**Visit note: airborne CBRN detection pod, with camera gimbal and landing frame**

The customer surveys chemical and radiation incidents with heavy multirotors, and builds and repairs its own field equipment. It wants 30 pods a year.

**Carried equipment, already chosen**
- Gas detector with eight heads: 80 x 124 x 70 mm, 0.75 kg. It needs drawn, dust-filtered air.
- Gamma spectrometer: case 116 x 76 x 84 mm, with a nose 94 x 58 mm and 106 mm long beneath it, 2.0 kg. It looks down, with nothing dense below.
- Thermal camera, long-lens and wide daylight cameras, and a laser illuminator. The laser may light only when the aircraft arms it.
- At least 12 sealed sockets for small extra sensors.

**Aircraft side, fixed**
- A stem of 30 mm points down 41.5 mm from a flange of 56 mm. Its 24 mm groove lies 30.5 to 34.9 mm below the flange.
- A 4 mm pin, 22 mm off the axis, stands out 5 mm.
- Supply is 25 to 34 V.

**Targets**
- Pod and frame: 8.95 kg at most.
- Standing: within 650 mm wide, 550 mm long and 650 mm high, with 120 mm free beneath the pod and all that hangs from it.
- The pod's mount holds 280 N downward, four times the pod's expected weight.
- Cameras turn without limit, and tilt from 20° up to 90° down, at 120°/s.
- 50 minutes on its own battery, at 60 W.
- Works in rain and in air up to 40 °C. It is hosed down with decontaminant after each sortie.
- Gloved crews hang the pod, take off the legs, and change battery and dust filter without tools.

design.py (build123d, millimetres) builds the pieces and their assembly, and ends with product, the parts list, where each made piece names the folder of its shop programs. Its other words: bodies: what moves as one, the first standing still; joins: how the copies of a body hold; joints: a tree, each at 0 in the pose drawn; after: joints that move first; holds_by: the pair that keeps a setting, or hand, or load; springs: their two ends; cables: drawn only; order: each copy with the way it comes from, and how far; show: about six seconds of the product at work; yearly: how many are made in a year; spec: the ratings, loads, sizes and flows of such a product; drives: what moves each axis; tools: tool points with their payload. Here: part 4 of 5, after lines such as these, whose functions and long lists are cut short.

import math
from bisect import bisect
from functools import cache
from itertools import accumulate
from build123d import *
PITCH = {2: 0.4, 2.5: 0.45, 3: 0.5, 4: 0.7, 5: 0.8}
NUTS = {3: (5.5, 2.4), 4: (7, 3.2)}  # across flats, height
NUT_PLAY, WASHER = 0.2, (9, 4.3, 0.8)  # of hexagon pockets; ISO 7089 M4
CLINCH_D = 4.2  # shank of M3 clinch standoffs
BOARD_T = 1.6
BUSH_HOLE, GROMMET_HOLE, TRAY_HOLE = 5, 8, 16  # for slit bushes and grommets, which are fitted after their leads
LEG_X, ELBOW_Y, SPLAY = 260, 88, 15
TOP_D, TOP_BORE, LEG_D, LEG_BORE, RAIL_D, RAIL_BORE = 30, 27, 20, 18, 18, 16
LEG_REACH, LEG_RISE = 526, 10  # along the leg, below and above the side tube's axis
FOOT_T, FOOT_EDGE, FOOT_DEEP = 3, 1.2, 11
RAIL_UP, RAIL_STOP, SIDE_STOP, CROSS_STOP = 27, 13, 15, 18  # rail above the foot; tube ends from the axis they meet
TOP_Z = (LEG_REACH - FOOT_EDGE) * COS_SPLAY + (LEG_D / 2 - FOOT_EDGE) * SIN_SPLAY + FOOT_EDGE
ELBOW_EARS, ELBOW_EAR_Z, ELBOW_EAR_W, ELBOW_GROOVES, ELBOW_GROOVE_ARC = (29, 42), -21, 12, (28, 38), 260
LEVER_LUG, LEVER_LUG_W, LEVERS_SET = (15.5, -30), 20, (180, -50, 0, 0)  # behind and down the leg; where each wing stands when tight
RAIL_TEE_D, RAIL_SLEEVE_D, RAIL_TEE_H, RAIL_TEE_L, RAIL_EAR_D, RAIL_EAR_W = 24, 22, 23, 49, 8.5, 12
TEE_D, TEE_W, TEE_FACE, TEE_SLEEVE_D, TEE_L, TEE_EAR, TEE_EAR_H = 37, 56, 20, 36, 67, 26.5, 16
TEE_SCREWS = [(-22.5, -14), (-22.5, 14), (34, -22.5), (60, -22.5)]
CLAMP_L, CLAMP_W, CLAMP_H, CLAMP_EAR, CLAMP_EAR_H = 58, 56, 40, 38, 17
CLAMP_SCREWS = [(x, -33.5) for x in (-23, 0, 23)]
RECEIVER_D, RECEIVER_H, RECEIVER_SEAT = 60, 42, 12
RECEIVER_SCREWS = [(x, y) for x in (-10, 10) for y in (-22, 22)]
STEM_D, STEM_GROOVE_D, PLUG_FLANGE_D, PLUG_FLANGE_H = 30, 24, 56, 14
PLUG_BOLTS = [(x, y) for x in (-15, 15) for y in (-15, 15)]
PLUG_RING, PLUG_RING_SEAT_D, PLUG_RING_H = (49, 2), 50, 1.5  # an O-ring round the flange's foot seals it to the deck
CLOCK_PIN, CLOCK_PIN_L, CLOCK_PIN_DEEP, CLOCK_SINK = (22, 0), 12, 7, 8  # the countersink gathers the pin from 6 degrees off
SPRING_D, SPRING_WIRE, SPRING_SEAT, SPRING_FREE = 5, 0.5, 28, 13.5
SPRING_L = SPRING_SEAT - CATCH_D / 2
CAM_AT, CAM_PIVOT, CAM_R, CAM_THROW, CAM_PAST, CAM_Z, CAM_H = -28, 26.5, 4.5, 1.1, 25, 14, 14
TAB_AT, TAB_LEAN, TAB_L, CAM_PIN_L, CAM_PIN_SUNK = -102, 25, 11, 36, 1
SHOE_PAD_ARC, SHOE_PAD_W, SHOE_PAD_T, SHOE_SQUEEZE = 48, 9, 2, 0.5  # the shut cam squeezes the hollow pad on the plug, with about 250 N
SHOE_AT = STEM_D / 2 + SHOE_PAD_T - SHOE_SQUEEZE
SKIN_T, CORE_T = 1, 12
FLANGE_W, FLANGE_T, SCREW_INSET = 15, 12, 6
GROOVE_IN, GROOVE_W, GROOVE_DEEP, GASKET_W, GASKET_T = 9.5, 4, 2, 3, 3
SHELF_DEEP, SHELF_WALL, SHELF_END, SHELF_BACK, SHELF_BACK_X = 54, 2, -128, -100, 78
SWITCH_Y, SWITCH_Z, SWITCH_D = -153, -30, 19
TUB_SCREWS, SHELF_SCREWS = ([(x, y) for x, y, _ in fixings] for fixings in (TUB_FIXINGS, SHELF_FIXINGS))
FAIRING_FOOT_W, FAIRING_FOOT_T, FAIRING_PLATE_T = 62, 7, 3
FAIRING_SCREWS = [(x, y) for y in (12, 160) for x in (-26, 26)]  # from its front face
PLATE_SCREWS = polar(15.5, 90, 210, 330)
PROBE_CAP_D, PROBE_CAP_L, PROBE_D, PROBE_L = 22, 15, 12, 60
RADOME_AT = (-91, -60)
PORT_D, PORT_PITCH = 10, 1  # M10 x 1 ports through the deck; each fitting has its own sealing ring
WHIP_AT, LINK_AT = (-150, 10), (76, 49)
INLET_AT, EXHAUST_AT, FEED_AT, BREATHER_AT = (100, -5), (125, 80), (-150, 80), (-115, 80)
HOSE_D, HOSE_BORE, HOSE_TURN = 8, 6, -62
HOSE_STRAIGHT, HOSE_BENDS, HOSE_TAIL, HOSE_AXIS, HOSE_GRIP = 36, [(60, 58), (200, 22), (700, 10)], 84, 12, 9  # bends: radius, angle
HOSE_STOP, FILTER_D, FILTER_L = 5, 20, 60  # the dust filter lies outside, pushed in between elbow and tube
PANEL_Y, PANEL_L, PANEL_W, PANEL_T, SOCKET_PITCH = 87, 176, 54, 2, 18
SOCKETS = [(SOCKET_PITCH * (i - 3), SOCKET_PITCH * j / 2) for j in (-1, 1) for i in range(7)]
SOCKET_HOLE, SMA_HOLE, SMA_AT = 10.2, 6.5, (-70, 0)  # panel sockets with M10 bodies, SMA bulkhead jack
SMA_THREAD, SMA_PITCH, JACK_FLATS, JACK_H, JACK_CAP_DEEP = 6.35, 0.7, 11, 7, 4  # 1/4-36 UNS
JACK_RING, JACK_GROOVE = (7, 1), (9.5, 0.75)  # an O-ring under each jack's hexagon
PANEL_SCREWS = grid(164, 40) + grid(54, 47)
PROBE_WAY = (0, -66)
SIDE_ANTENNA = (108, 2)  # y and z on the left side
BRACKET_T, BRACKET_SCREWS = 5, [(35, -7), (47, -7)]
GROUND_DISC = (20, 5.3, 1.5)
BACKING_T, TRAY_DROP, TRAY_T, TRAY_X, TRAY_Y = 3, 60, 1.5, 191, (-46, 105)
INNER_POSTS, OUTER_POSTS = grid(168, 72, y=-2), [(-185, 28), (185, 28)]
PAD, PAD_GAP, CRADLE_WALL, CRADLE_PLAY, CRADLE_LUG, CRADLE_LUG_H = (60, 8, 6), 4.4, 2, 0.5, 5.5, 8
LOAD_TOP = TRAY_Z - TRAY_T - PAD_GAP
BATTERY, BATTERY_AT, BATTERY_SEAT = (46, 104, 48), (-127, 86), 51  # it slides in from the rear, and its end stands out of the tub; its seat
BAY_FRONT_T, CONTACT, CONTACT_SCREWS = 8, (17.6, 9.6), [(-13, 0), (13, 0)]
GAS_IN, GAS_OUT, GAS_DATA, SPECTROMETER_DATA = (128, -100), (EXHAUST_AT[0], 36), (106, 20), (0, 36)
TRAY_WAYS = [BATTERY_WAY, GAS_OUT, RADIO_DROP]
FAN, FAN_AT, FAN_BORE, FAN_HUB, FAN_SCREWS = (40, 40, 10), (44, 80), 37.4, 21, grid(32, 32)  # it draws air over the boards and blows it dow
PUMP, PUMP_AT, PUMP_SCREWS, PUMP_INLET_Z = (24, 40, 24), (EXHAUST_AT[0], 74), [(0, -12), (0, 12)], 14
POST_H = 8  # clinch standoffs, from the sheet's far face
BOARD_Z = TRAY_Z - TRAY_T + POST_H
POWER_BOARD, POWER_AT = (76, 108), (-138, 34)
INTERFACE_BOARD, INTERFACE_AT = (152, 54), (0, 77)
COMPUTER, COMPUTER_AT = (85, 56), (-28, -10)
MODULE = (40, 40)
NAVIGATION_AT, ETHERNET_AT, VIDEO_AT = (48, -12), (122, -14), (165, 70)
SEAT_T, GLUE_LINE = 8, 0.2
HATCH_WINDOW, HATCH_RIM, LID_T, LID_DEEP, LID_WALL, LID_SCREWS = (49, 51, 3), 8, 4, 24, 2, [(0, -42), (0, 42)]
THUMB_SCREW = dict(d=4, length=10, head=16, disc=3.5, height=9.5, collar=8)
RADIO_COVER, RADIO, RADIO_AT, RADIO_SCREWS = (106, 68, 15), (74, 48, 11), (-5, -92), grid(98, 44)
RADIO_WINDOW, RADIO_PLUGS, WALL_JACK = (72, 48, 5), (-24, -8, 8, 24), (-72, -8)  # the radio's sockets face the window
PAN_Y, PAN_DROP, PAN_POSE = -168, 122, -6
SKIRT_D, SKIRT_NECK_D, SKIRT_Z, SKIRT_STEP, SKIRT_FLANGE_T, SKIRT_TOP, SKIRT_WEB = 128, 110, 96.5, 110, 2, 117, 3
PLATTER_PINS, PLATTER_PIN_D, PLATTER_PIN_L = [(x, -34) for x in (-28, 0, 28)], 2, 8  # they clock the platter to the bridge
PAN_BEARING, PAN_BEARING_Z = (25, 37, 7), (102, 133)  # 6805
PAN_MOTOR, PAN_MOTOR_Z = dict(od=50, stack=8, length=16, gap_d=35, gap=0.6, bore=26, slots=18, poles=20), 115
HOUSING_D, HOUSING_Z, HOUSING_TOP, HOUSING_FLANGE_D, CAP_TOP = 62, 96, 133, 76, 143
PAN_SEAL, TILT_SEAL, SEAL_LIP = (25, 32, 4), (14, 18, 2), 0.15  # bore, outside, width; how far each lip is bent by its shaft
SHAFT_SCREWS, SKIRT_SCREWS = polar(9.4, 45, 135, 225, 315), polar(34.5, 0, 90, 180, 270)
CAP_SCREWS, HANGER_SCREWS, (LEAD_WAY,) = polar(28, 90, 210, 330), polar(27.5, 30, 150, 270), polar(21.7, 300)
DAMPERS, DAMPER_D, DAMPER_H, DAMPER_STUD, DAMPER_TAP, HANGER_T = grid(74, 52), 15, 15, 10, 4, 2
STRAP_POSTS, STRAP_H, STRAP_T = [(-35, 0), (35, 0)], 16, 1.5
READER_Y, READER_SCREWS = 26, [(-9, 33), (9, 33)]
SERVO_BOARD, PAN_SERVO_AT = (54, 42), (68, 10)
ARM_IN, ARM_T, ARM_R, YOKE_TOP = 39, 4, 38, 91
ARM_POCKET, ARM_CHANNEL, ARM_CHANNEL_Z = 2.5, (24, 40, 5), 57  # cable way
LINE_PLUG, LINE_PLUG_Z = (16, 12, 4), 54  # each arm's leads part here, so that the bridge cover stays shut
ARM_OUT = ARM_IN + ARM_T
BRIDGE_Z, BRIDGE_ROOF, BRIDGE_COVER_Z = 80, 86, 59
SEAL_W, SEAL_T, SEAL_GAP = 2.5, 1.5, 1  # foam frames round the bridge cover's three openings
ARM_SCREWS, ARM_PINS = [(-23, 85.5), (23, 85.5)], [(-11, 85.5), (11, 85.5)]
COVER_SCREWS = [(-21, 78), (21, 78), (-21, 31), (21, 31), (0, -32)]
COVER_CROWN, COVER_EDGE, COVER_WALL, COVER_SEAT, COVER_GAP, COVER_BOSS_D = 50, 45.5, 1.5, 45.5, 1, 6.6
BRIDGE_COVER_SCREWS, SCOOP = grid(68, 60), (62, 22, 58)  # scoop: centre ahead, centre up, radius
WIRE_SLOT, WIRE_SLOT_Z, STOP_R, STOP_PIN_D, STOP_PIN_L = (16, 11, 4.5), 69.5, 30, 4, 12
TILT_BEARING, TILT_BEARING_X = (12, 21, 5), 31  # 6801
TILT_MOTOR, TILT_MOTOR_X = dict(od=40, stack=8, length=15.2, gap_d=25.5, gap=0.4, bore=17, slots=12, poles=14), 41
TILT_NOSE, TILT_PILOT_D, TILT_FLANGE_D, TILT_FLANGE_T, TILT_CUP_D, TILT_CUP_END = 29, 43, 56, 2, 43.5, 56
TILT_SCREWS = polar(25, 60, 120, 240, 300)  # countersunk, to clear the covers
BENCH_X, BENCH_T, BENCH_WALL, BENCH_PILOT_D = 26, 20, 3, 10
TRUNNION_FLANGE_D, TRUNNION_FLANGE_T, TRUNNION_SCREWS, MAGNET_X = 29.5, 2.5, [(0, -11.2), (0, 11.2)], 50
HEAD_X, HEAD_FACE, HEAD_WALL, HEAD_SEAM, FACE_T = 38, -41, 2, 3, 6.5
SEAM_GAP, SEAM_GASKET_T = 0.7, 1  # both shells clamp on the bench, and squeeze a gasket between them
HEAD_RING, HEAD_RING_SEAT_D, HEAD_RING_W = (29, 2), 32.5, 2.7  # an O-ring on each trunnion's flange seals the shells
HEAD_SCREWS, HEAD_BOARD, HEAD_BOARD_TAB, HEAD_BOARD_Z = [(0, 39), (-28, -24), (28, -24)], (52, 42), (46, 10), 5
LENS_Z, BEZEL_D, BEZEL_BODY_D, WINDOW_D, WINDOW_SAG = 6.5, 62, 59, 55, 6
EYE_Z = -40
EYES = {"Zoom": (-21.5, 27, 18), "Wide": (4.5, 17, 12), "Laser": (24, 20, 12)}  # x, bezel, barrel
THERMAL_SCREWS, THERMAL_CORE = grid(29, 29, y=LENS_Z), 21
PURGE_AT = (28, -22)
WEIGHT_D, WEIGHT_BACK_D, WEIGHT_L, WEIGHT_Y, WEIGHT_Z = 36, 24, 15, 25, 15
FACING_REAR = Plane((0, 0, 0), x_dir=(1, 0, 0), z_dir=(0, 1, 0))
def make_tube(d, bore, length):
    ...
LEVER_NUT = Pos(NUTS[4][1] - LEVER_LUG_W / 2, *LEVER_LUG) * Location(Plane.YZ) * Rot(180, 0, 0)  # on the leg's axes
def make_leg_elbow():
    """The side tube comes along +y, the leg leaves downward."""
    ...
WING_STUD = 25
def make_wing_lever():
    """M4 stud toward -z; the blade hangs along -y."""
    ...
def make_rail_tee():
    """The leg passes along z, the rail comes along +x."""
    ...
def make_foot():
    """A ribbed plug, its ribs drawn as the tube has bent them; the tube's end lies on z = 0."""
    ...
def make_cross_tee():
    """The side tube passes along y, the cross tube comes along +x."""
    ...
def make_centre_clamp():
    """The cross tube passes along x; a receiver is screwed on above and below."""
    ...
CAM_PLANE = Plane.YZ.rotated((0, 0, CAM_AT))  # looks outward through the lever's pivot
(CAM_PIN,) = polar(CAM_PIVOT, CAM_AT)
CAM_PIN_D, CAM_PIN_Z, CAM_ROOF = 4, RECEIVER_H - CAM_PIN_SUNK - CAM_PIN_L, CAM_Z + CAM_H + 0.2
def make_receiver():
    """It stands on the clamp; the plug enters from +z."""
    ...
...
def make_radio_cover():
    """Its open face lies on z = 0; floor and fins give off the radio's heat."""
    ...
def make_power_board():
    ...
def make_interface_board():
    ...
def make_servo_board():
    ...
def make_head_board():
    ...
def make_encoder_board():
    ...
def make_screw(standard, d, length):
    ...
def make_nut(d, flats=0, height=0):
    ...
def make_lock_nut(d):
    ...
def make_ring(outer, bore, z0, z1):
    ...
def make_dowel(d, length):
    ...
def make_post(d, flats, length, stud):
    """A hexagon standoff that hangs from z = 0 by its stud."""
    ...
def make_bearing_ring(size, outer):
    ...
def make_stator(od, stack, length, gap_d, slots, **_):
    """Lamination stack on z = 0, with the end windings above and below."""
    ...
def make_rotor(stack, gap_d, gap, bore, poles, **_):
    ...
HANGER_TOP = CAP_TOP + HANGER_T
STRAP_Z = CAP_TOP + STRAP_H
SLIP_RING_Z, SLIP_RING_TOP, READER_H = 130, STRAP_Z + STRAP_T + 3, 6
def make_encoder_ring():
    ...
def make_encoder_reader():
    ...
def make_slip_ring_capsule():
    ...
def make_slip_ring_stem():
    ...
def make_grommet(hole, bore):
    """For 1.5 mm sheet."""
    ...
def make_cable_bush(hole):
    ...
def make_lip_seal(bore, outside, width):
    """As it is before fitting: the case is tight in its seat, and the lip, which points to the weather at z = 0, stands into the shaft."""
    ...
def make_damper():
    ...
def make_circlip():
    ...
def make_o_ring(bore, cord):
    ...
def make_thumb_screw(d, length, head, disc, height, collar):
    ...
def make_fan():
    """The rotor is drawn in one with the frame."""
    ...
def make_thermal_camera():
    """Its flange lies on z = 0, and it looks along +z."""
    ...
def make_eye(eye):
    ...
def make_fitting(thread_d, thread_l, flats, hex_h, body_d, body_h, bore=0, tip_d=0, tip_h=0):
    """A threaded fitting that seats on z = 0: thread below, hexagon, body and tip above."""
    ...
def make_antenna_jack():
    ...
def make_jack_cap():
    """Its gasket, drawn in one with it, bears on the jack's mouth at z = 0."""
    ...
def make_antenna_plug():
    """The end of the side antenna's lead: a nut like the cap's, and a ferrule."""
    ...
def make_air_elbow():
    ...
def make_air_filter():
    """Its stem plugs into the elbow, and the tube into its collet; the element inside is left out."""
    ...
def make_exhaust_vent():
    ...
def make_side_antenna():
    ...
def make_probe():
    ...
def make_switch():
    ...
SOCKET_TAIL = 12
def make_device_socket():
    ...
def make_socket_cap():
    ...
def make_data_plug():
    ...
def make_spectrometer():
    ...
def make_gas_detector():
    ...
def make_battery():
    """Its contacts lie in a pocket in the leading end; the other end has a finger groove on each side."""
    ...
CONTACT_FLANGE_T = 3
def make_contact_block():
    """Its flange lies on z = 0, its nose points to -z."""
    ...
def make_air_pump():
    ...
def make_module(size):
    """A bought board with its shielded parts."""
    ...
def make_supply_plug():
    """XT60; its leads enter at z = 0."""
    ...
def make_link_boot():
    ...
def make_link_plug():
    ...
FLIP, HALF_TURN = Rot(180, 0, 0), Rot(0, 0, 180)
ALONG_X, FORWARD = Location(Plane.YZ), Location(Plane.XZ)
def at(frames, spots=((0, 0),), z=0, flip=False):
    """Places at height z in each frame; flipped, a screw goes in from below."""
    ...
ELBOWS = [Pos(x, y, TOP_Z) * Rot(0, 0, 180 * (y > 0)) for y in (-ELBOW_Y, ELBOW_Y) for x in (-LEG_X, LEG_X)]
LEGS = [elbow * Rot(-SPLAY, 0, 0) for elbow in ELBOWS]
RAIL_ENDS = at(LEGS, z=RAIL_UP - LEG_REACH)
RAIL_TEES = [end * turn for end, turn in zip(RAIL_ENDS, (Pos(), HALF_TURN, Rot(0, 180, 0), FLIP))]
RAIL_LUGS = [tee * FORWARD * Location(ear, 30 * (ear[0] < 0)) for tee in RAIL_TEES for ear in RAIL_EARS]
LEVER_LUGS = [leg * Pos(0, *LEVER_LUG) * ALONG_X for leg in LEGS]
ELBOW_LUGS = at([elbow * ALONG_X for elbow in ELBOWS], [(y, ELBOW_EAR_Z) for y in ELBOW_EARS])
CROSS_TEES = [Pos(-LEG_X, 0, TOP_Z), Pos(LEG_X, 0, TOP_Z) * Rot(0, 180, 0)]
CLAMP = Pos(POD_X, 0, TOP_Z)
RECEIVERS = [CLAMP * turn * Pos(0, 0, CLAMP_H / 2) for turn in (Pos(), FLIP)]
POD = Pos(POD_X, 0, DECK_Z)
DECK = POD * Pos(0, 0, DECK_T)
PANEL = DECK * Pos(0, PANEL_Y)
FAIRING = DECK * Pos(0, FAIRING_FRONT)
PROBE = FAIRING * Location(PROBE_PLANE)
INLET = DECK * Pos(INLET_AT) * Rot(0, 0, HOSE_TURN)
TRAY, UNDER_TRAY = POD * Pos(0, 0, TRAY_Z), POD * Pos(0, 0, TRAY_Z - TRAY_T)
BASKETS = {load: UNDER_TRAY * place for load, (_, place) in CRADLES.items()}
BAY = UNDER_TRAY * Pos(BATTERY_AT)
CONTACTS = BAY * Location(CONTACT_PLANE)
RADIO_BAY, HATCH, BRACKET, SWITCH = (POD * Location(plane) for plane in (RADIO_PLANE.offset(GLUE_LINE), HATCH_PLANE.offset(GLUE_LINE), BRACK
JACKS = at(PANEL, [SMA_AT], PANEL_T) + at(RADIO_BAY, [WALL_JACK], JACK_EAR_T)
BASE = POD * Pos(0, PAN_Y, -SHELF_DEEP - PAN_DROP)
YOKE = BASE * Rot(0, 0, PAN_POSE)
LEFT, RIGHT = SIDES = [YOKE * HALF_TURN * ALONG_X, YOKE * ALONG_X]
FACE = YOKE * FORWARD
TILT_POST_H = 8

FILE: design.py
PAN_SERVO, TILT_SERVO = BASE * Pos(*PAN_SERVO_AT, CAP_TOP + POST_H) * Rot(0, 0, 90), YOKE * Pos(0, 0, BRIDGE_ROOF - TILT_POST_H) * FLIP
HEAD_REAR = YOKE * Pos(0, BENCH_T / 2, HEAD_BOARD_Z) * Location(FACING_REAR)
LINK_PLUG = POD * Location(Plane((193, -15, -208), z_dir=(-0.5, 0, -0.87)))
SUPPLY_PLUG = POD * Location(Plane((-219, 117, 22), x_dir=(0, 0, 1), z_dir=(-0.95, 0.3, 0)))

# Screws in metal threads and the pan nut are set with threadlocker, of low strength on the tub, shelf, panel and covers
# The sintered sleeves' screws take 0.4 N m in plain nuts, the pinch screws 1.2 N m; all sleeves, the cross tees' too, close on epoxy. The centre clamp alone slides, and holds 70 N m
# The head's and the skirt's screws are bedded in sealant. The couplings are greased
# name: standard, diameter, length, places
SCREWS = {
    "Rail screw": ("ISO7380", 3, 16, at(RAIL_LUGS, z=RAIL_EAR_W / 2)),
    "Elbow screw": ("ISO7380", 3, 12, at(ELBOW_LUGS, z=ELBOW_EAR_W / 2)),
    "Pinch screw": ("ISO4762", 3, 16, at(CROSS_TEES, TEE_SCREWS, TEE_EAR_H / 2) + at(CLAMP, CLAMP_SCREWS, CLAMP_EAR_H / 2)),
    "Receiver screw": ("ISO4762", 4, 20, at(RECEIVERS, RECEIVER_SCREWS, RECEIVER_SEAT)),
    "Mount bolt": ("ISO4762", 4, 25, at(POD, PLUG_BOLTS, -BACKING_T, True)),
    "Tub screw": ("ISO7380", 4, 20, at(POD, TUB_SCREWS, -FLANGE_T, True)),
    "Shelf screw": ("ISO7380", 4, 20, at(POD, SHELF_SCREWS, -FLANGE_T, True)),
    "Panel screw": ("ISO7380", 3, 12, at(PANEL, PANEL_SCREWS, PANEL_T)),
    "Fairing screw": ("ISO7380", 3, 16, at(FAIRING, FAIRING_SCREWS, FAIRING_FOOT_T)),
    "Probe screw": ("ISO7380", 2.5, 8, at(PROBE, PLATE_SCREWS, FAIRING_PLATE_T)),
    "Bracket screw": ("ISO7380", 3, 12, at(BRACKET, BRACKET_SCREWS, BRACKET_T)),
    "Radio screw": ("ISO4762", 3, 20, at(RADIO_BAY, RADIO_SCREWS, SEAT_T + RADIO_COVER[2])),
    "Contact screw": ("ISO7380", 3, 8, at(CONTACTS, CONTACT_SCREWS, CONTACT_FLANGE_T)),
    "Tray screw": ("ISO7380", 4, 10, at(UNDER_TRAY, INNER_POSTS + OUTER_POSTS, 0, True)),
    "Cradle screw": ("ISO7380", 3, 8, at(TRAY, CRADLE_SPOTS)),
    "Pump screw": ("ISO7380", 3, 8, at(UNDER_TRAY, PUMP_SPOTS, 0, True)),
    "Fan screw": ("ISO7380", 3, 16, at(TRAY, FAN_SPOTS)),
    "Board screw": ("ISO7380", 3, 6, at(POD, BOARD_SPOTS, BOARD_Z + BOARD_T)),
    "Damper foot screw": ("ISO10642", 4, 10, at(BASE, DAMPERS, PAN_DROP - FOOT_SCREW_PROUD, True)),
    "Hanger screw": ("ISO7380", 3, 8, at(BASE, HANGER_SCREWS, HANGER_TOP)),
    "Skirt screw": ("ISO10642", 2.5, 8, at(BASE, SKIRT_SCREWS, SKIRT_TOP)),
    "Cap screw": ("ISO10642", 2.5, 16, at(BASE, CAP_SCREWS, CAP_TOP)),
    "Reader screw": ("ISO4762", 2, 6, at(BASE, READER_SCREWS, HANGER_TOP + 3)),
    "Strap screw": ("ISO7380", 3, 6, at(BASE, STRAP_POSTS, STRAP_Z + STRAP_T)),
    "Pan servo screw": ("ISO7380", 3, 6, at(PAN_SERVO, TILT_SERVO_SCREWS, BOARD_T)),
    "Shaft screw": ("ISO4762", 2.5, 12, at(YOKE, SHAFT_SCREWS, BRIDGE_ROOF, True)),
    "Tilt servo screw": ("ISO7380", 3, 6, at(TILT_SERVO, TILT_SERVO_SCREWS, BOARD_T)),
    "Bridge cover screw": ("ISO4762", 2, 12, at(YOKE, BRIDGE_COVER_SCREWS, BRIDGE_COVER_SEAT, True)),
    "Arm screw": ("ISO10642", 3, 10, at(SIDES, ARM_SCREWS, ARM_OUT)),
    "Housing screw": ("ISO10642", 2, 6, at(SIDES, TILT_SCREWS, TILT_FLANGE_END)),
    "Cover screw": ("ISO4762", 2, 6, at(SIDES, COVER_SCREWS, COVER_SEAT)),
    "Trunnion screw": ("ISO10642", 2.5, 8, at(SIDES, TRUNNION_SCREWS, TRUNNION_FACE)),
    "Camera screw": ("ISO4762", 2, 6, at(FACE, THERMAL_SCREWS, BENCH_T / 2 - BENCH_WALL, True)),
    "Head board screw": ("ISO4762", 2, 6, at(FACE, HEAD_BOARD_SCREWS, -BENCH_T / 2 - BOARD_T, True)),
    "Shell screw": ("ISO4762", 2.5, 30, at(FACE, HEAD_SCREWS, -SHELL_SCREW_SEAT, True)),
    "Weight screw": ("ISO7380", 3, 20, at(FACE, [(0, WEIGHT_Z)], -WEIGHT_Y)),
    "Purge screw": ("ISO7380", 3, 5, at(FACE, [PURGE_AT], -HEAD_FACE - 1)),
}

PLACES = {
    **{name: places for name, (*_, places) in SCREWS.items()},
    "Cross tube": [Pos(0, 0, TOP_Z) * ALONG_X],
    "Side tube": [Pos(x, 0, TOP_Z) * FORWARD for x in (-LEG_X, LEG_X)],
    "Leg": at(LEGS, z=(LEG_RISE + FOOT_T - LEG_REACH) / 2),
    "Rail": [Pos(0, end.position.Y, end.position.Z) * ALONG_X for end in RAIL_ENDS[::2]],
    "Foot": at(LEGS, z=FOOT_T - LEG_REACH),
    "Leg elbow": ELBOWS, "Rail tee": RAIL_TEES, "Cross tee": CROSS_TEES,
    "Rail nut": at(RAIL_LUGS, z=-RAIL_EAR_W / 2, flip=True),
    "Elbow nut": at(ELBOW_LUGS, z=NUTS[3][1] - ELBOW_EAR_W / 2, flip=True),
    "Wing lever": [lug * Rot(0, 0, SPLAY + set_to) for lug, set_to in zip(at(LEVER_LUGS, z=LEVER_LUG_W / 2 + WASHER[2]), LEVERS_SET)],
    "Lever nut": [leg * LEVER_NUT for leg in LEGS], "Lever washer": at(LEVER_LUGS, z=LEVER_LUG_W / 2),
    "Centre clamp": [CLAMP], "Receiver": RECEIVERS, "Catch": RECEIVERS,
    "Catch spring": [r * Pos(SPRING_SEAT - SPRING_L, 0, SPRING_D / 2 + 0.2) * ALONG_X for r in RECEIVERS],
    "Cam lever": [r * Rot(0, 0, CAM_AT) for r in RECEIVERS],
    "Cam pin": at(RECEIVERS, [CAM_PIN], CAM_PIN_Z),
    "Shoe": at([r * Location(CAM_PLANE) for r in RECEIVERS], [(0, CAM_Z + CAM_H / 2)], SHOE_AT),
    "Shoe pad": [r * Rot(0, 0, CAM_AT) * Pos(-SHOE_SQUEEZE, 0, CAM_Z + CAM_H / 2) * Rot(0, 0, -SHOE_PAD_ARC / 2) for r in RECEIVERS],
    "Mount plug": [DECK], "Clock pin": at(DECK, [CLOCK_PIN], PLUG_FLANGE_H - CLOCK_PIN_DEEP), "Plug seal": at(DECK, z=PLUG_RING_H / 2),
    "Lower skin": [POD], "Deck core": at(POD, z=SKIN_T), "Upper skin": at(DECK, z=-SKIN_T),
    **{f"Deck insert {kind}": at(POD, spots, SKIN_T) for kind, (*_, spots) in INSERTS.items()},
    **{f"Deck insert {kind}": [POD * Pos(0, 0, SKIN_T) * place for place in places] for kind, (_, places) in BLOCKS.items()},
    "Backing plate": at(POD, z=-BACKING_T),
    "Inner post": at(POD, INNER_POSTS, -BACKING_T), "Outer post": at(POD, OUTER_POSTS),
    "Tub": [POD], "Well": [POD], "Well seam": [POD], "Tub rim": [POD], "Shelf": [POD], "Tub gasket": at(POD, z=-GROOVE_DEEP), "Shelf gasket": at(POD, z=-GROOVE_DEEP),
    "Switch": [SWITCH], "Switch nut": at(SWITCH, z=-SHELF_WALL, flip=True),
    "Panel gasket": at(PANEL, z=-SKIN_T), "Probe bush": at(DECK, [PROBE_WAY], 0, True), "Socket panel": [PANEL], "Device socket": at(PANEL, SOCKETS, PANEL_T), "Socket nut": at(PANEL, SOCKETS, 0, True),
    "Socket cap": at(PANEL, SOCKETS, PANEL_T), "Antenna jack": JACKS, "Jack seal": at(JACKS, z=JACK_GROOVE[1] / 2), "Jack cap": at(JACKS[0], z=JACK_H),
    "Jack nut": at(PANEL, [SMA_AT], 0, True) + at(RADIO_BAY, [WALL_JACK], 0, True), "Antenna plug": at(JACKS[1], z=JACK_H),
    "Probe fairing": [FAIRING], "Probe plate": [FAIRING], "Probe": at(PROBE, z=FAIRING_PLATE_T), "Probe nut": at(PROBE, flip=True), "Probe insert": at(PROBE, PLATE_SCREWS),
    "Radome": at(DECK, [RADOME_AT]), "Satellite antenna": at(DECK, [RADOME_AT]), "Whip antenna": at(DECK, [WHIP_AT]),
    "Air elbow": [INLET], "Air filter": [INLET * Pos(HOSE_STOP, 0, HOSE_AXIS) * ALONG_X], "Sampling tube": [INLET * Pos(HOSE_STOP + FILTER_L, 0, HOSE_AXIS)], "Inlet fitting": at(POD, [INLET_AT], 0, True),
    "Exhaust fitting": at(POD, [EXHAUST_AT], 0, True), "Exhaust vent": at(DECK, [EXHAUST_AT]), "Breather": at(DECK, [BREATHER_AT]),
    "Link gland": at(DECK, [LINK_AT]), "Feed gland": at(DECK, [FEED_AT]),
    "Link boot": [LINK_PLUG], "Link plug": [LINK_PLUG], "Supply plug": [SUPPLY_PLUG],
    "Antenna bracket": [BRACKET], "Ground disc": at(BRACKET, [(0, SIDE_ANTENNA[1])], BRACKET_T), "Side antenna": at(BRACKET, [(0, SIDE_ANTENNA[1])], BRACKET_T + GROUND_DISC[2]),
    "Hatch seat": [HATCH], "Lid insert": at(HATCH, LID_SCREWS, SEAT_T), "Hatch gasket": at(HATCH, z=SEAT_T - GROOVE_DEEP), "Battery lid": at(HATCH, z=SEAT_T),
    "Lid pad": at(HATCH, z=SEAT_T + LID_DEEP - LID_PAD[2]), "Lid screw": at(HATCH, LID_SCREWS, SEAT_T + LID_T), "Bay collar": [BAY * Location(COLLAR_PLANE)],
    "Battery cradle": [BAY], "Battery": at(BAY, z=BATTERY[2] - BATTERY_SEAT), "Contact block": [CONTACTS], "Contact insert": at(CONTACTS, CONTACT_SCREWS), "Tray grommet": at(UNDER_TRAY, TRAY_WAYS),
    "Radio seat": [RADIO_BAY], "Radio insert": at(RADIO_BAY, RADIO_SCREWS, SEAT_T), "Radio gasket": at(RADIO_BAY, z=SEAT_T - GROOVE_DEEP),
    "Radio cover": at(RADIO_BAY, z=SEAT_T), "Radio": at(RADIO_BAY, z=SEAT_T + RADIO_COVER[2] - RADIO_FLOOR - RADIO[2]),
    "Fan": at(UNDER_TRAY, [FAN_AT], -FAN[2]), "Fan nut": at(UNDER_TRAY, FAN_SPOTS, -FAN[2], True), "Data plug": at(POD, [SPECTROMETER_DATA, GAS_DATA], LOAD_TOP),
    "Equipment tray": [UNDER_TRAY], "Board standoff": at(UNDER_TRAY, BOARD_SPOTS), "Cradle insert": at(UNDER_TRAY, CRADLE_SPOTS),
    **{f"{load} cradle": [basket] for load, basket in BASKETS.items()},
    **{load: at(basket, z=-PAD_GAP) for load, basket in BASKETS.items()},
    "Foam pad": [BASKETS[load] * strip * Pos(0, 0, z) for load, (size, _) in CRADLES.items() for z in (-size[2] - 2 * PAD_GAP, -PAD[2]) for strip in pad_places(size)],
    "Pump pad": at(TRAY, [PUMP_AT]), "Air pump": at(TRAY, [PUMP_AT], PUMP_PAD_T - 0.3),
    "Power board": at(POD, [POWER_AT], BOARD_Z), "Interface board": at(POD, [INTERFACE_AT], BOARD_Z), "Computer": at(POD, [COMPUTER_AT], BOARD_Z),
    "Navigation module": at(POD, [NAVIGATION_AT], BOARD_Z), "Ethernet switch": at(POD, [ETHERNET_AT], BOARD_Z), "Video encoder": at(POD, [VIDEO_AT], BOARD_Z),
    **{name: [BASE] for name in ("Pan housing", "Pan skirt", "Pan cap", "Encoder reader", "Slip ring stem")},
    **{name: [YOKE] for name in ("Pan shaft", "Shaft liner", "Pan platter", "Pan spacer", "Pan nut", "Encoder ring", "Slip ring capsule", "Bridge", "Bridge cover", "Optical bench", "Front shell", "Rear shell")},
    "Pan seal": at(BASE, z=HOUSING_Z), "Skirt gasket": at(BASE, z=HOUSING_LEDGE_Z), "Platter pin": at(YOKE, PLATTER_PINS, PLATTER_PIN_Z),
    "Pan stator": at(BASE, z=PAN_MOTOR_Z), "Pan rotor": at(YOKE, z=PAN_MOTOR_Z), "Pan wave washer": at(BASE, z=PAN_WASHER_Z),
    "Pan bearing outer": [BASE * Pos(0, 0, z) for z in PAN_BEARING_Z], "Pan bearing inner": [BASE * Pos(0, 0, z) for z in PAN_BEARING_Z],
    "Lead bush": at(BASE, [LEAD_WAY], CAP_TOP, True), "Base seal": [BASE], "Damper": at(BASE, DAMPERS, DAMPER_Z), "Damper nut": at(BASE, DAMPERS, HANGER_TOP), "Gimbal plate": at(BASE, z=CAP_TOP),
    "Strap standoff": at(BASE, STRAP_POSTS, CAP_TOP), "Servo standoff": at(BASE, PAN_SERVO_SCREWS, CAP_TOP), "Slip ring strap": at(BASE, z=STRAP_Z), "Grommet": at(BASE, z=STRAP_Z),
    "Servo board": [PAN_SERVO, TILT_SERVO], "Servo post": at(YOKE, TILT_SERVO_SCREWS, BRIDGE_ROOF),
    "Yoke arm": SIDES, "Arm pin": at(SIDES, ARM_PINS, ARM_OUT - 10), "Cover gasket": at(SIDES, z=ARM_OUT), "Arm plug": at(SIDES, [(0, LINE_PLUG_Z)], ARM_OUT - ARM_POCKET),
    "Bridge gasket": at(YOKE, z=BRIDGE_Z - SEAL_GAP), "Slot gasket": at(SIDES, [(0, WIRE_SLOT_Z)], ARM_IN - SEAL_GAP),
    "Head seal": at(SIDES, z=BENCH_X + HEAD_RING_W / 2), **{name: at(FACE, z=-HEAD_SEAM - SEAM_GASKET_T) for name in ("Chin gasket", "Crown gasket")},
    "Motor cover": [LEFT], "Tilt motor housing": [LEFT], "Drive trunnion": [LEFT], "Tilt spacer": [LEFT],
    "Cable cover": [RIGHT], "Tilt bearing housing": [RIGHT], "Cable trunnion": [RIGHT], "Trunnion liner": [RIGHT],
    **{f"Tilt bearing {ring}": at(LEFT, z=TILT_BEARING_X) + at(RIGHT, z=SPRUNG_BEARING_X) for ring in ("outer", "inner")}, "Tilt seal": at(SIDES, z=TILT_NOSE),
    "Tilt stator": at(LEFT, z=TILT_MOTOR_X), "Tilt rotor": at(LEFT, z=TILT_MOTOR_X), "Encoder magnet": at(LEFT, z=MAGNET_X),
    "Encoder board": [LEFT * Pos(0, 0, TILT_CUP_END) * Rot(0, 180, 0)],
    "Tilt wave washer": at(RIGHT, z=TILT_BEARING_X), "Circlip": at(RIGHT, z=SPRUNG_BEARING_END), "Stop pin": at(RIGHT, [STOP_PIN], STOP_PIN_X),
    "Thermal camera": at(FACE, [(0, LENS_Z)], BENCH_T / 2), "Head board": [HEAD_REAR],
    "Main bezel": at(FACE, [(0, LENS_Z)], -BEZEL_SEAT), "Main window": at(FACE, [(0, LENS_Z)], -BEZEL_SEAT), "Bezel seal": at(FACE, [(0, LENS_Z)], 1 - BEZEL_SEAT),
    **{f"{eye} {part}": at(FACE, [(x, EYE_Z)], z) for eye, (x, *_) in EYES.items() for part, z in (("bezel", -BEZEL_SEAT), ("window", -BEZEL_SEAT), ("module", EYE_SEAT))},
    "Shell insert": at(FACE, HEAD_SCREWS, BENCH_T / 2, True), "Purge insert": at(FACE, [PURGE_AT], -HEAD_FACE - 1),
    "Balance weight": at(FACE, [(0, WEIGHT_Z)], -WEIGHT_Y - WEIGHT_L), "Weight insert": at(FACE, [(0, WEIGHT_Z)], -WEIGHT_Y - WEIGHT_L),
}


def placed(name, piece):
    return [place * piece for place in PLACES[name]]


def screws(name):
    return placed(name, make_screw(*SCREWS[name][:3]))


if __name__ == "__main__":
    assembly = Compound(children=[
        *placed("Cross tube", make_tube(TOP_D, TOP_BORE, 2 * (LEG_X - CROSS_STOP))),  # Cross tube
        *placed("Side tube", make_tube(TOP_D, TOP_BORE, 2 * (ELBOW_Y - SIDE_STOP))),  # Side tube
        *placed("Leg", make_tube(LEG_D, LEG_BORE, LEG_REACH + LEG_RISE - FOOT_T)),  # Leg
        *placed("Rail", make_tube(RAIL_D, RAIL_BORE, 2 * (LEG_X - RAIL_STOP))),  # Rail
        *placed("Foot", make_foot()),  # Foot
        *placed("Leg elbow", make_leg_elbow()),  # Leg elbow
        *placed("Rail tee", make_rail_tee()),  # Rail tee
        *placed("Cross tee", make_cross_tee()),  # Cross tee
        *placed("Wing lever", make_wing_lever()),  # Wing lever
        *placed("Rail nut", make_nut(3)),  # Rail nut
        *placed("Elbow nut", make_nut(3)),  # Elbow nut
        *placed("Lever nut", make_nut(4)),  # Lever nut
        *placed("Lever washer", make_ring(*WASHER[:2], 0, WASHER[2])),  # Lever washer
        *placed("Centre clamp", make_centre_clamp()),  # Centre clamp
        *placed("Receiver", make_receiver()),  # Receiver
        *placed("Catch", make_catch()),  # Catch
        *placed("Catch spring", make_catch_spring()),  # Catch spring
        *placed("Cam lever", make_cam_lever()),  # Cam lever
        *placed("Cam pin", make_dowel(CAM_PIN_D, CAM_PIN_L)),  # Cam pin
        *placed("Shoe", make_shoe()),  # Shoe
        *placed("Shoe pad", make_shoe_pad()),  # Shoe pad
        *placed("Mount plug", make_mount_plug()),  # Mount plug
        *placed("Clock pin", make_dowel(4, CLOCK_PIN_L)),  # Clock pin
        *placed("Plug seal", make_o_ring(*PLUG_RING)),  # Plug seal
        *placed("Lower skin", make_lower_skin()),  # Lower skin
        *placed("Deck core", make_deck_core()),  # Deck core

        *placed("Upper skin", make_upper_skin()),  # Upper skin
        *placed("Deck insert M3", make_deck_block("M3")),  # Deck insert M3
        *placed("Deck insert edge", make_deck_block("edge")),  # Deck insert edge
        *placed("Deck insert M4", make_deck_insert("M4")),  # Deck insert M4
        *placed("Deck insert bolt", make_deck_insert("bolt")),  # Deck insert bolt
        *placed("Deck insert port", make_deck_insert("port")),  # Deck insert port
        *placed("Backing plate", make_backing_plate()),  # Backing plate
        *placed("Inner post", make_post(4, 7, TRAY_DROP - BACKING_T, 12)),  # Inner post
        *placed("Outer post", make_post(4, 7, TRAY_DROP, 8)),  # Outer post
        *placed("Tub", make_tub()),  # Tub
        *placed("Well", make_well()),  # Well
        *placed("Well seam", make_well_seam()),  # Well seam
        *placed("Tub rim", make_tub_rim()),  # Tub rim
        *placed("Tub gasket", make_tub_gasket()),  # Tub gasket
        *placed("Shelf", make_shelf()),  # Shelf
        *placed("Shelf gasket", make_shelf_gasket()),  # Shelf gasket
        *placed("Switch", make_switch()),  # Switch
        *placed("Switch nut", make_nut(SWITCH_D, 22, 3)),  # Switch nut
        *placed("Panel gasket", make_panel_gasket()),  # Panel gasket
        *placed("Probe bush", make_cable_bush(GROMMET_HOLE)),  # Probe bush
        *placed("Socket panel", make_socket_panel()),  # Socket panel
        *placed("Device socket", make_device_socket()),  # Device socket
        *placed("Socket nut", make_nut(10, 12, 2.5)),  # Socket nut
        *placed("Socket cap", make_socket_cap()),  # Socket cap
        *placed("Antenna jack", make_antenna_jack()),  # Antenna jack
        *placed("Jack seal", make_o_ring(*JACK_RING)),  # Jack seal
        *placed("Jack nut", make_nut(SMA_THREAD, 8, 2)),  # Jack nut
        *placed("Jack cap", make_jack_cap()),  # Jack cap
        *placed("Antenna plug", make_antenna_plug()),  # Antenna plug
        *placed("Probe fairing", make_probe_fairing()),  # Probe fairing
        *placed("Probe plate", make_probe_plate()),  # Probe plate
        *placed("Probe", make_probe()),  # Probe
        *placed("Probe nut", make_nut(PROBE_D, 15, 3)),  # Probe nut
        *placed("Probe insert", make_ring(3.5, 2.5, -4, 0)),  # Probe insert
        *placed("Radome", make_radome()),  # Radome
        *placed("Satellite antenna", slab(25, 25, 8, 3)),  # Satellite antenna
        *placed("Whip antenna", make_fitting(PORT_D, 8, 12, 2, 8, 1, 0, 7, 27)),  # Whip antenna
        *placed("Air elbow", make_air_elbow()),  # Air elbow
        *placed("Sampling tube", make_sampling_tube()),  # Sampling tube
        *placed("Air filter", make_air_filter()),  # Air filter
        *placed("Inlet fitting", make_fitting(PORT_D, 6, 12, 5, 10, 9, 4)),  # Inlet fitting
        *placed("Exhaust fitting", make_fitting(PORT_D, 6, 12, 5, 10, 9, 4)),  # Exhaust fitting
        *placed("Exhaust vent", make_exhaust_vent()),  # Exhaust vent
        *placed("Breather", make_fitting(PORT_D, 8, 13, 3, 12, 3)),  # Breather
        *placed("Link gland", make_fitting(PORT_D, 15, 13, 3, 12, 12, 6.2)),  # Link gland
        *placed("Feed gland", make_fitting(PORT_D, 15, 13, 2.5, 11, 1.5, 6.5)),  # Feed gland
        *placed("Link boot", make_link_boot()),  # Link boot
        *placed("Link plug", make_link_plug()),  # Link plug
        *placed("Supply plug", make_supply_plug()),  # Supply plug
        *placed("Antenna bracket", make_antenna_bracket()),  # Antenna bracket
        *placed("Ground disc", make_ring(*GROUND_DISC[:2], 0, GROUND_DISC[2])),  # Ground disc
        *placed("Side antenna", make_side_antenna()),  # Side antenna
        *placed("Hatch seat", make_hatch_seat()),  # Hatch seat
        *placed("Lid insert", make_ring(5, 4, -6, 0)),  # Lid insert
        *placed("Hatch gasket", make_hatch_gasket()),  # Hatch gasket
        *placed("Battery lid", make_battery_lid()),  # Battery lid
        *placed("Lid pad", make_lid_pad()),  # Lid pad
        *placed("Lid screw", make_thumb_screw(**THUMB_SCREW)),  # Lid screw
        *placed("Radio seat", make_radio_seat()),  # Radio seat
        *placed("Radio insert", make_ring(4, 3, -5, 0)),  # Radio insert
        *placed("Radio gasket", make_radio_gasket()),  # Radio gasket
        *placed("Radio cover", make_radio_cover()),  # Radio cover
        *placed("Radio", slab(*RADIO, 3)),  # Radio
        *placed("Equipment tray", make_equipment_tray()),  # Equipment tray
        *placed("Board standoff", make_ring(CLINCH_D, 3, 0, POST_H)),  # Board standoff
        *placed("Cradle insert", make_ring(4, 3, -5, 0)),  # Cradle insert
        *placed("Spectrometer cradle", make_cradle("Spectrometer")),  # Spectrometer cradle
        *placed("Detector cradle", make_cradle("Detector")),  # Detector cradle
        *placed("Battery cradle", make_battery_cradle()),  # Battery cradle
        *placed("Bay collar", make_bay_collar()),  # Bay collar
        *placed("Contact block", make_contact_block()),  # Contact block
        *placed("Contact insert", make_ring(4, 3, -5, 0)),  # Contact insert
        *placed("Tray grommet", make_grommet(TRAY_HOLE, 12)),  # Tray grommet
        *placed("Spectrometer", make_spectrometer()),  # Spectrometer
        *placed("Detector", make_gas_detector()),  # Detector
        *placed("Data plug", make_data_plug()),  # Data plug
        *placed("Battery", make_battery()),  # Battery
        *placed("Foam pad", make_foam_pad()),  # Foam pad
        *placed("Pump pad", make_pump_pad()),  # Pump pad
        *placed("Air pump", make_air_pump()),  # Air pump
        *placed("Fan", make_fan()),  # Fan
        *placed("Fan nut", make_nut(3)),  # Fan nut
        *placed("Power board", make_power_board()),  # Power board
        *placed("Interface board", make_interface_board()),  # Interface board
        *placed("Computer", make_module(COMPUTER)),  # Computer
        *placed("Navigation module", make_module(MODULE)),  # Navigation module
        *placed("Ethernet switch", make_module(MODULE)),  # Ethernet switch
        *placed("Video encoder", make_module(MODULE)),  # Video encoder
        *placed("Pan housing", make_pan_housing()),  # Pan housing
        *placed("Pan skirt", make_pan_skirt()),  # Pan skirt
        *placed("Skirt gasket", make_skirt_gasket()),  # Skirt gasket
        *placed("Pan cap", make_pan_cap()),  # Pan cap
        *placed("Lead bush", make_cable_bush(BUSH_HOLE)),  # Lead bush
        *placed("Pan stator", make_stator(**PAN_MOTOR)),  # Pan stator
        *placed("Pan rotor", make_rotor(**PAN_MOTOR)),  # Pan rotor
        *placed("Pan bearing outer", make_bearing_ring(PAN_BEARING, outer=True)),  # Pan bearing outer
        *placed("Pan bearing inner", make_bearing_ring(PAN_BEARING, outer=False)),  # Pan bearing inner
        *placed("Pan wave washer", make_ring(PAN_BEARING[1] - 0.4, 32, 0, 1)),  # Pan wave washer
        *placed("Pan shaft", make_pan_shaft()),  # Pan shaft
        *placed("Shaft liner", make_ring(13, 10, BRIDGE_ROOF, SLIP_RING_Z - 4)),  # Shaft liner
        *placed("Pan spacer", make_pan_spacer()),  # Pan spacer
        *placed("Pan nut", make_pan_nut()),  # Pan nut
        *placed("Pan platter", make_pan_platter()),  # Pan platter
        *placed("Platter pin", make_dowel(PLATTER_PIN_D, PLATTER_PIN_L)),  # Platter pin
        *placed("Pan seal", make_lip_seal(*PAN_SEAL)),  # Pan seal
        *placed("Encoder ring", make_encoder_ring()),  # Encoder ring
        *placed("Encoder reader", make_encoder_reader()),  # Encoder reader
        *placed("Slip ring capsule", make_slip_ring_capsule()),  # Slip ring capsule
        *placed("Slip ring stem", make_slip_ring_stem()),  # Slip ring stem
        *placed("Slip ring strap", make_slip_ring_strap()),  # Slip ring strap
        *placed("Grommet", make_grommet(GROMMET_HOLE, 4.8)),  # Grommet
        *placed("Base seal", make_base_seal()),  # Base seal
        *placed("Damper", make_damper()),  # Damper
        *placed("Damper nut", make_lock_nut(4)),  # Damper nut
        *placed("Gimbal plate", make_gimbal_plate()),  # Gimbal plate
        *placed("Strap standoff", make_ring(CLINCH_D, 3, 0, STRAP_H)),  # Strap standoff
        *placed("Servo standoff", make_ring(CLINCH_D, 3, 0, POST_H)),  # Servo standoff
        *placed("Servo board", make_servo_board()),  # Servo board
        *placed("Servo post", make_post(3, 5.5, TILT_POST_H, 4.5)),  # Servo post
        *placed("Bridge", make_bridge()),  # Bridge
        *placed("Bridge cover", make_bridge_cover()),  # Bridge cover
        *placed("Bridge gasket", make_bridge_gasket()),  # Bridge gasket
        *placed("Slot gasket", make_slot_gasket()),  # Slot gasket
        *placed("Yoke arm", make_yoke_arm()),  # Yoke arm
        *placed("Arm pin", make_dowel(3, 10)),  # Arm pin
        *placed("Arm plug", slab(*LINE_PLUG, 0.5)),  # Arm plug
        *placed("Cover gasket", make_cover_gasket()),  # Cover gasket
        *placed("Motor cover", make_motor_cover()),  # Motor cover
        *placed("Cable cover", make_cable_cover()),  # Cable cover
        *placed("Tilt motor housing", make_tilt_motor_housing()),  # Tilt motor housing
        *placed("Tilt bearing housing", make_tilt_bearing_housing()),  # Tilt bearing housing
        *placed("Tilt bearing outer", make_bearing_ring(TILT_BEARING, outer=True)),  # Tilt bearing outer
        *placed("Tilt bearing inner", make_bearing_ring(TILT_BEARING, outer=False)),  # Tilt bearing inner
        *placed("Tilt seal", make_lip_seal(*TILT_SEAL)),  # Tilt seal
        *placed("Tilt wave washer", make_ring(TILT_BEARING[1] - 0.4, 17, 0, TILT_WASHER_T)),  # Tilt wave washer
        *placed("Tilt stator", make_stator(**TILT_MOTOR)),  # Tilt stator
        *placed("Tilt rotor", make_rotor(**TILT_MOTOR)),  # Tilt rotor
        *placed("Tilt spacer", make_tilt_spacer()),  # Tilt spacer
        *placed("Encoder magnet", make_ring(6, 0, 0, 2.5)),  # Encoder magnet
        *placed("Encoder board", make_encoder_board()),  # Encoder board
        *placed("Circlip", make_circlip()),  # Circlip
        *placed("Drive trunnion", make_drive_trunnion()),  # Drive trunnion
        *placed("Cable trunnion", make_cable_trunnion()),  # Cable trunnion
        *placed("Trunnion liner", make_ring(8, 6, BENCH_POCKET[0] / 2, ARM_IN)),  # Trunnion liner
        *placed("Optical bench", make_optical_bench()),  # Optical bench
        *placed("Thermal camera", make_thermal_camera()),  # Thermal camera
        *placed("Zoom module", make_eye("Zoom")),  # Zoom module
        *placed("Wide module", make_eye("Wide")),  # Wide module
        *placed("Laser module", make_eye("Laser")),  # Laser module
        *placed("Head board", make_head_board()),  # Head board
        *placed("Front shell", make_front_shell()),  # Front shell
        *placed("Rear shell", make_rear_shell()),  # Rear shell
        *placed("Chin gasket", make_seam_gasket(0)),  # Chin gasket
        *placed("Crown gasket", make_seam_gasket(1)),  # Crown gasket
        *placed("Head seal", make_o_ring(*HEAD_RING)),  # Head seal
        *placed("Stop pin", make_dowel(STOP_PIN_D, STOP_PIN_L)),  # Stop pin
        *placed("Main bezel", make_main_bezel()),  # Main bezel
        *placed("Main window", make_main_window()),  # Main window
        *placed("Bezel seal", make_o_ring(BEZEL_D - 0.3, 1.5)),  # Bezel seal
        *placed("Zoom bezel", make_eye_bezel("Zoom")),  # Zoom bezel
        *placed("Wide bezel", make_eye_bezel("Wide")),  # Wide bezel
        *placed("Laser bezel", make_eye_bezel("Laser")),  # Laser bezel
        *placed("Zoom window", make_eye_window("Zoom")),  # Zoom window
        *placed("Wide window", make_eye_window("Wide")),  # Wide window
        *placed("Laser window", make_eye_window("Laser")),  # Laser window
        *placed("Shell insert", make_ring(3.5, 2.5, -4, 0)),  # Shell insert
        *placed("Purge insert", make_ring(4, 3, -4, 0)),  # Purge insert
        *placed("Weight insert", make_ring(4, 3, -4, 0)),  # Weight insert
        *placed("Balance weight", make_balance_weight()),  # Balance weight
        *screws("Rail screw"),  # Rail screw
        *screws("Elbow screw"),  # Elbow screw
        *screws("Pinch screw"),  # Pinch screw
        *screws("Receiver screw"),  # Receiver screw
        *screws("Mount bolt"),  # Mount bolt
        *screws("Tub screw"),  # Tub screw
        *screws("Shelf screw"),  # Shelf screw
        *screws("Panel screw"),  # Panel screw
        *screws("Fairing screw"),  # Fairing screw
        *screws("Probe screw"),  # Probe screw
        *screws("Bracket screw"),  # Bracket screw
        *screws("Radio screw"),  # Radio screw
        *screws("Contact screw"),  # Contact screw
        *screws("Tray screw"),  # Tray screw
        *screws("Cradle screw"),  # Cradle screw
        *screws("Pump screw"),  # Pump screw
        *screws("Fan screw"),  # Fan screw
        *screws("Board screw"),  # Board screw
        *screws("Damper foot screw"),  # Damper foot screw
        *screws("Hanger screw"),  # Hanger screw
        *screws("Skirt screw"),  # Skirt screw
        *screws("Cap screw"),  # Cap screw
        *screws("Reader screw"),  # Reader screw
        *screws("Strap screw"),  # Strap screw
        *screws("Pan servo screw"),  # Pan servo screw
        *screws("Shaft screw"),  # Shaft screw
        *screws("Tilt servo screw"),  # Tilt servo screw
        *screws("Bridge cover screw"),  # Bridge cover screw
        *screws("Arm screw"),  # Arm screw
        *screws("Housing screw"),  # Housing screw
        *screws("Cover screw"),  # Cover screw
        *screws("Trunnion screw"),  # Trunnion screw
        *screws("Camera screw"),  # Camera screw
        *screws("Head board screw"),  # Head board screw
        *screws("Shell screw"),  # Shell screw
        *screws("Weight screw"),  # Weight screw
        *screws("Purge screw"),  # Purge screw
    ])


# ================================================================ the product
def each(*names):
    return [f"{name}-{i + 1}" for name in names for i in range(len(PLACES[name]))]


def where(frame, *spot):
    return [round(v, 3) for v in (frame * Pos(*spot)).position]


def way(frame, *direction):
    return [round(v, 5) for v in (frame * Pos(*direction)).position - frame.position]


def thread(d, z0, z1, male=False, pitch=0, spots=((0, 0),)):
    return [{"male": male, "d": d, "pitch": pitch or PITCH[d], "from": [x, y, z0], "to": [x, y, z1]} for x, y in spots]


def bought(name, material, finish, grams, *threads):
    return {"bought": name, "material": material, "finish": finish, "grams": grams, **({"threads": sum(threads, [])} if threads else {})}


def port_thread(length):
    return thread(PORT_D, 0, -length, True, PORT_PITCH)


def carbon(d, bore, length):
    return bought(f"woven carbon fibre tube {d} x {bore}, cut to {length}", "carbon fibre composite", "#2b2b2d plastic", round(math.pi / 4 * (d * d - bore * bore) * length * 1.55e-3))


HOLDERS = [f"{load} cradle" for load in (*CRADLES, "Battery")]
DECK_INSERTS = [f"Deck insert {kind}" for kind in (*BLOCKS, *INSERTS)]
BLACK, MATT, SEALED, PALE, BRIGHT = "#1b1b1c anodised", "#1f1f20 plastic", "#1f1f20 paint", "#cfd0d2 paint", "aluminium"
MADE = {
    ("aluminium 6061-T6", BLACK): ["Cross tee", "Centre clamp", "Receiver", "Radio cover", "Pan platter", "Pan housing", "Pan cap", "Zoom bezel", "Wide bezel", "Laser bezel"],
    ("aluminium 7075-T6", BLACK): ["Mount plug", "Catch", "Cam lever", "Pan shaft", "Drive trunnion", "Cable trunnion"],
    ("aluminium 6061-T6", PALE): ["Bridge", "Yoke arm", "Main bezel"],
    ("aluminium 6061-T6", BRIGHT): [*DECK_INSERTS, "Backing plate", "Gimbal plate", "Pan spacer", "Tilt spacer", "Tilt motor housing", "Tilt bearing housing", "Optical bench"],
    ("aluminium 7075-T6", BRIGHT): ["Pan nut"],
    ("aluminium 5052-H32", BRIGHT): ["Equipment tray", "Slip ring strap"],
    ("aluminium 5052-H32", BLACK): ["Socket panel", "Antenna bracket"],
    ("brass C360", "brass"): ["Shoe", "Balance weight"],
    ("PA12", MATT): HOLDERS,
    ("PA12", SEALED): ["Leg elbow", "Rail tee", "Shelf", "Pan skirt", "Probe fairing", "Probe plate", "Radome", "Well", "Hatch seat", "Battery lid", "Radio seat"],  # smoothed, sealed and painted, to wash clean
    ("PA12", PALE): ["Bridge cover", "Motor cover", "Cable cover", "Front shell", "Rear shell"],
    ("ABS", SEALED): ["Tub", "Tub rim"],
    ("phenolic laminate", "#2b2b2d plastic"): ["Lower skin", "Upper skin"],  # glass-cloth grade PF GC 201, routed; carbon laminate is not stocked
    ("foam", "#b4b48c plastic"): ["Deck core"],  # rigid closed-cell PMI structural foam, 71 kg/m3, shear modulus 29 MPa
    ("foam", "black rubber"): ["Tub gasket", "Shelf gasket", "Panel gasket", "Hatch gasket", "Radio gasket", "Bay collar", "Skirt gasket", "Bridge gasket", "Slot gasket", "Foam pad", "Lid pad"],  # closed-cell EPDM sponge
    ("foam", "#c4c5c7 plastic"): ["Chin gasket", "Crown gasket", "Cover gasket"],  # closed-cell silicone sponge
    ("rubber EPDM", "black rubber"): ["Pump pad", "Shoe pad"],
    ("stainless steel 304", "stainless steel"): ["Catch spring"],
    ("FR4", "green plastic"): ["Power board", "Interface board", "Servo board", "Encoder board", "Head board"],
}
PAN_MOTOR_NAME = "frameless torque motor 50 x 8, bore 26, 0.25 N m, gimbal winding of 14 ohms, 12 V 0.85 A"
TILT_MOTOR_NAME = "frameless torque motor 40 x 8, bore 17, 0.1 N m, gimbal winding of 15 ohms, 12 V 0.75 A"
ENCODER_NAME, SLIP_RING_NAME = "magnetic encoder ring and reader 38, bore 25, absolute 16 bit", "capsule slip ring 12.5 mm, 12 ways, 2 A, with a USB 2.0 pair"
SWITCH_NAME, SOCKET_NAME = "panel push button 19 mm, latching, 36 V 2 A, sealed", "sealed device socket with M10 x 0.75 body, four contacts, 30 V 3 A"
JACK_NAME, PROBE_NAME, LINK_NAME = "SMA bulkhead jack, sealed inside, with a groove for its O-ring", "temperature and humidity probe M12 with sintered cap, 3.3 V", "circular push-pull cable plug, 6 pins"
DARK_STAINLESS, DARK_SCREWS = "#262628 blackened stainless steel", ("Pinch screw", "Receiver screw")
PIECES = {
    **{name: {"folder": name.lower().replace(" ", "_"), "material": material, "finish": finish} for (material, finish), names in MADE.items() for name in names},
    **{name: {"bought": f"{standard} M{d}x{length}", "finish": DARK_STAINLESS if name in DARK_SCREWS else "stainless steel"} for name, (standard, d, length, _) in SCREWS.items()},
    **{name: {"bought": f"ISO2338 {size}", "finish": "stainless steel"} for name, size in {"Cam pin": "4x36", "Clock pin": "4x12", "Arm pin": "3x10", "Platter pin": "2x8", "Stop pin": "4x12"}.items()},
    **{name: {"bought": standard} for name, standard in {
        "Encoder magnet": "MAGNET 6x2.5",  # magnetised across its diameter
        **{name: "INSERT M3x5" for name in ("Cradle insert", "Contact insert", "Radio insert")}, "Lid insert": "INSERT M4x6",
        "Probe insert": "INSERT M2.5x4", "Shell insert": "INSERT M2.5x4", "Purge insert": "INSERT M3x4", "Weight insert": "INSERT M3x4",
        "Board standoff": "STANDOFF M3x8", "Servo standoff": "STANDOFF M3x8", "Strap standoff": "STANDOFF M3x16",
        # All four bearings have shields that don't rub (2Z), clearance C3 and a light low-temperature grease
        "Pan bearing outer": "BEARING 6805", "Pan bearing inner": "BEARING 6805", "Tilt bearing outer": "BEARING 6801", "Tilt bearing inner": "BEARING 6801"}.items()},
    **{name: {"bought": standard, "finish": DARK_STAINLESS} for name, standard in {"Elbow nut": "ISO4032 M3", "Lever nut": "ISO4032 M4", "Damper nut": "ISO10511 M4"}.items()},
    **{name: {"bought": standard, "finish": "stainless steel"} for name, standard in {"Rail nut": "ISO4032 M3", "Fan nut": "ISO4032 M3", "Lever washer": "ISO7089 M4"}.items()},
    "Lid screw": bought("knurled thumb screw M4 x 10, with collar, head 16 x 9.5", "stainless steel", "stainless steel", 8.5, thread(4, 0, -THUMB_SCREW["length"], True)),
    "Cross tube": carbon(TOP_D, TOP_BORE, 2 * (LEG_X - CROSS_STOP)), "Side tube": carbon(TOP_D, TOP_BORE, 2 * (ELBOW_Y - SIDE_STOP)),
    "Leg": carbon(LEG_D, LEG_BORE, LEG_REACH + LEG_RISE - FOOT_T), "Rail": carbon(RAIL_D, RAIL_BORE, 2 * (LEG_X - RAIL_STOP)),
    "Foot": bought("tube end plug for tube dia. 20 x 1-2", "polyethylene", "black plastic", 1.5),
    "Wing lever": bought("one-winged clamping screw M4 x 25", "PA6 on a stainless stud", "black plastic", 6, thread(4, 0, -WING_STUD, True)),
    "Inner post": bought("hexagon standoff M4 x 57, male and female", "aluminium", BRIGHT, 6, thread(4, 0, 12, True), thread(4, BACKING_T - TRAY_DROP, BACKING_T - TRAY_DROP + 12)),
    "Outer post": bought("hexagon standoff M4 x 60, male and female", "aluminium", BRIGHT, 6, thread(4, 0, 8, True), thread(4, -TRAY_DROP, 12 - TRAY_DROP)),
    "Servo post": bought("hexagon standoff M3 x 8, male and female", "aluminium", BRIGHT, 0.5, thread(3, 0, 4.5, True), thread(3, -TILT_POST_H, -1.5)),
    "Switch": bought(SWITCH_NAME, "aluminium", BLACK, 14, thread(SWITCH_D, 0, -16, True, 1)), "Switch nut": bought(SWITCH_NAME, "brass", "nickel", 3, thread(SWITCH_D, 0, 3, False, 1)),
    "Device socket": bought(SOCKET_NAME, "brass, nickel plated", "nickel", 6, thread(10, 0, -SOCKET_TAIL, True, 0.75)), "Socket nut": bought(SOCKET_NAME, "brass, nickel plated", "nickel", 1, thread(10, 0, 2.5, False, 0.75)),
    "Antenna jack": bought(JACK_NAME, "brass", "gold", 5, thread(SMA_THREAD, 0, -10, True, SMA_PITCH), thread(SMA_THREAD, 2, JACK_H, True, SMA_PITCH)),
    "Jack nut": bought(JACK_NAME, "brass", "gold", 0.5, thread(SMA_THREAD, 0, 2, False, SMA_PITCH)),
    "Jack cap": bought("SMA screw cap with gasket", "brass", "gold", 1.7, thread(SMA_THREAD, 0, -JACK_CAP_DEEP, False, SMA_PITCH)),
    "Antenna plug": bought("SMA cable plug with gasket", "brass", "gold", 2.5, thread(SMA_THREAD, 0, -JACK_CAP_DEEP, False, SMA_PITCH)),
    "Well seam": bought("two-part epoxy resin with filler", "resin", SEALED, 0.4),
    "Socket cap": bought("push-on sealing cap for a socket of 13", "rubber EPDM", "black rubber", 0.5),
    "Probe": bought(PROBE_NAME, "stainless steel", "stainless steel", 40, thread(PROBE_D, 0, -PROBE_L, True, 1)), "Probe nut": bought(PROBE_NAME, "stainless steel", "stainless steel", 2, thread(PROBE_D, 0, 3, False, 1)),
    "Satellite antenna": bought("active GNSS patch antenna 25 x 25 x 8", "ceramic", "#c9b99a plastic", 16),
    "Whip antenna": bought("stub antenna 2.4 GHz, M10 x 1 base", "TPU over brass", "black plastic", 10, port_thread(8)),
    "Side antenna": bought("stub antenna 2.4 GHz with elbow base, M5 stud", "TPU over brass", "black plastic", 9, thread(5, 0, -BRACKET_T - GROUND_DISC[2], True)),
    "Ground disc": bought("brass penny washer 5.3 x 20 x 1.5", "brass", "gold", 3.7),
    "Air elbow": bought("push-in elbow M10 x 1 for tube 8", "PBT and brass", "black plastic", 9, port_thread(6)),
    "Sampling tube": {**bought("PTFE tube 8 x 6, cut to 380", "PTFE", "white plastic", 16), "tube": HOSE_D},
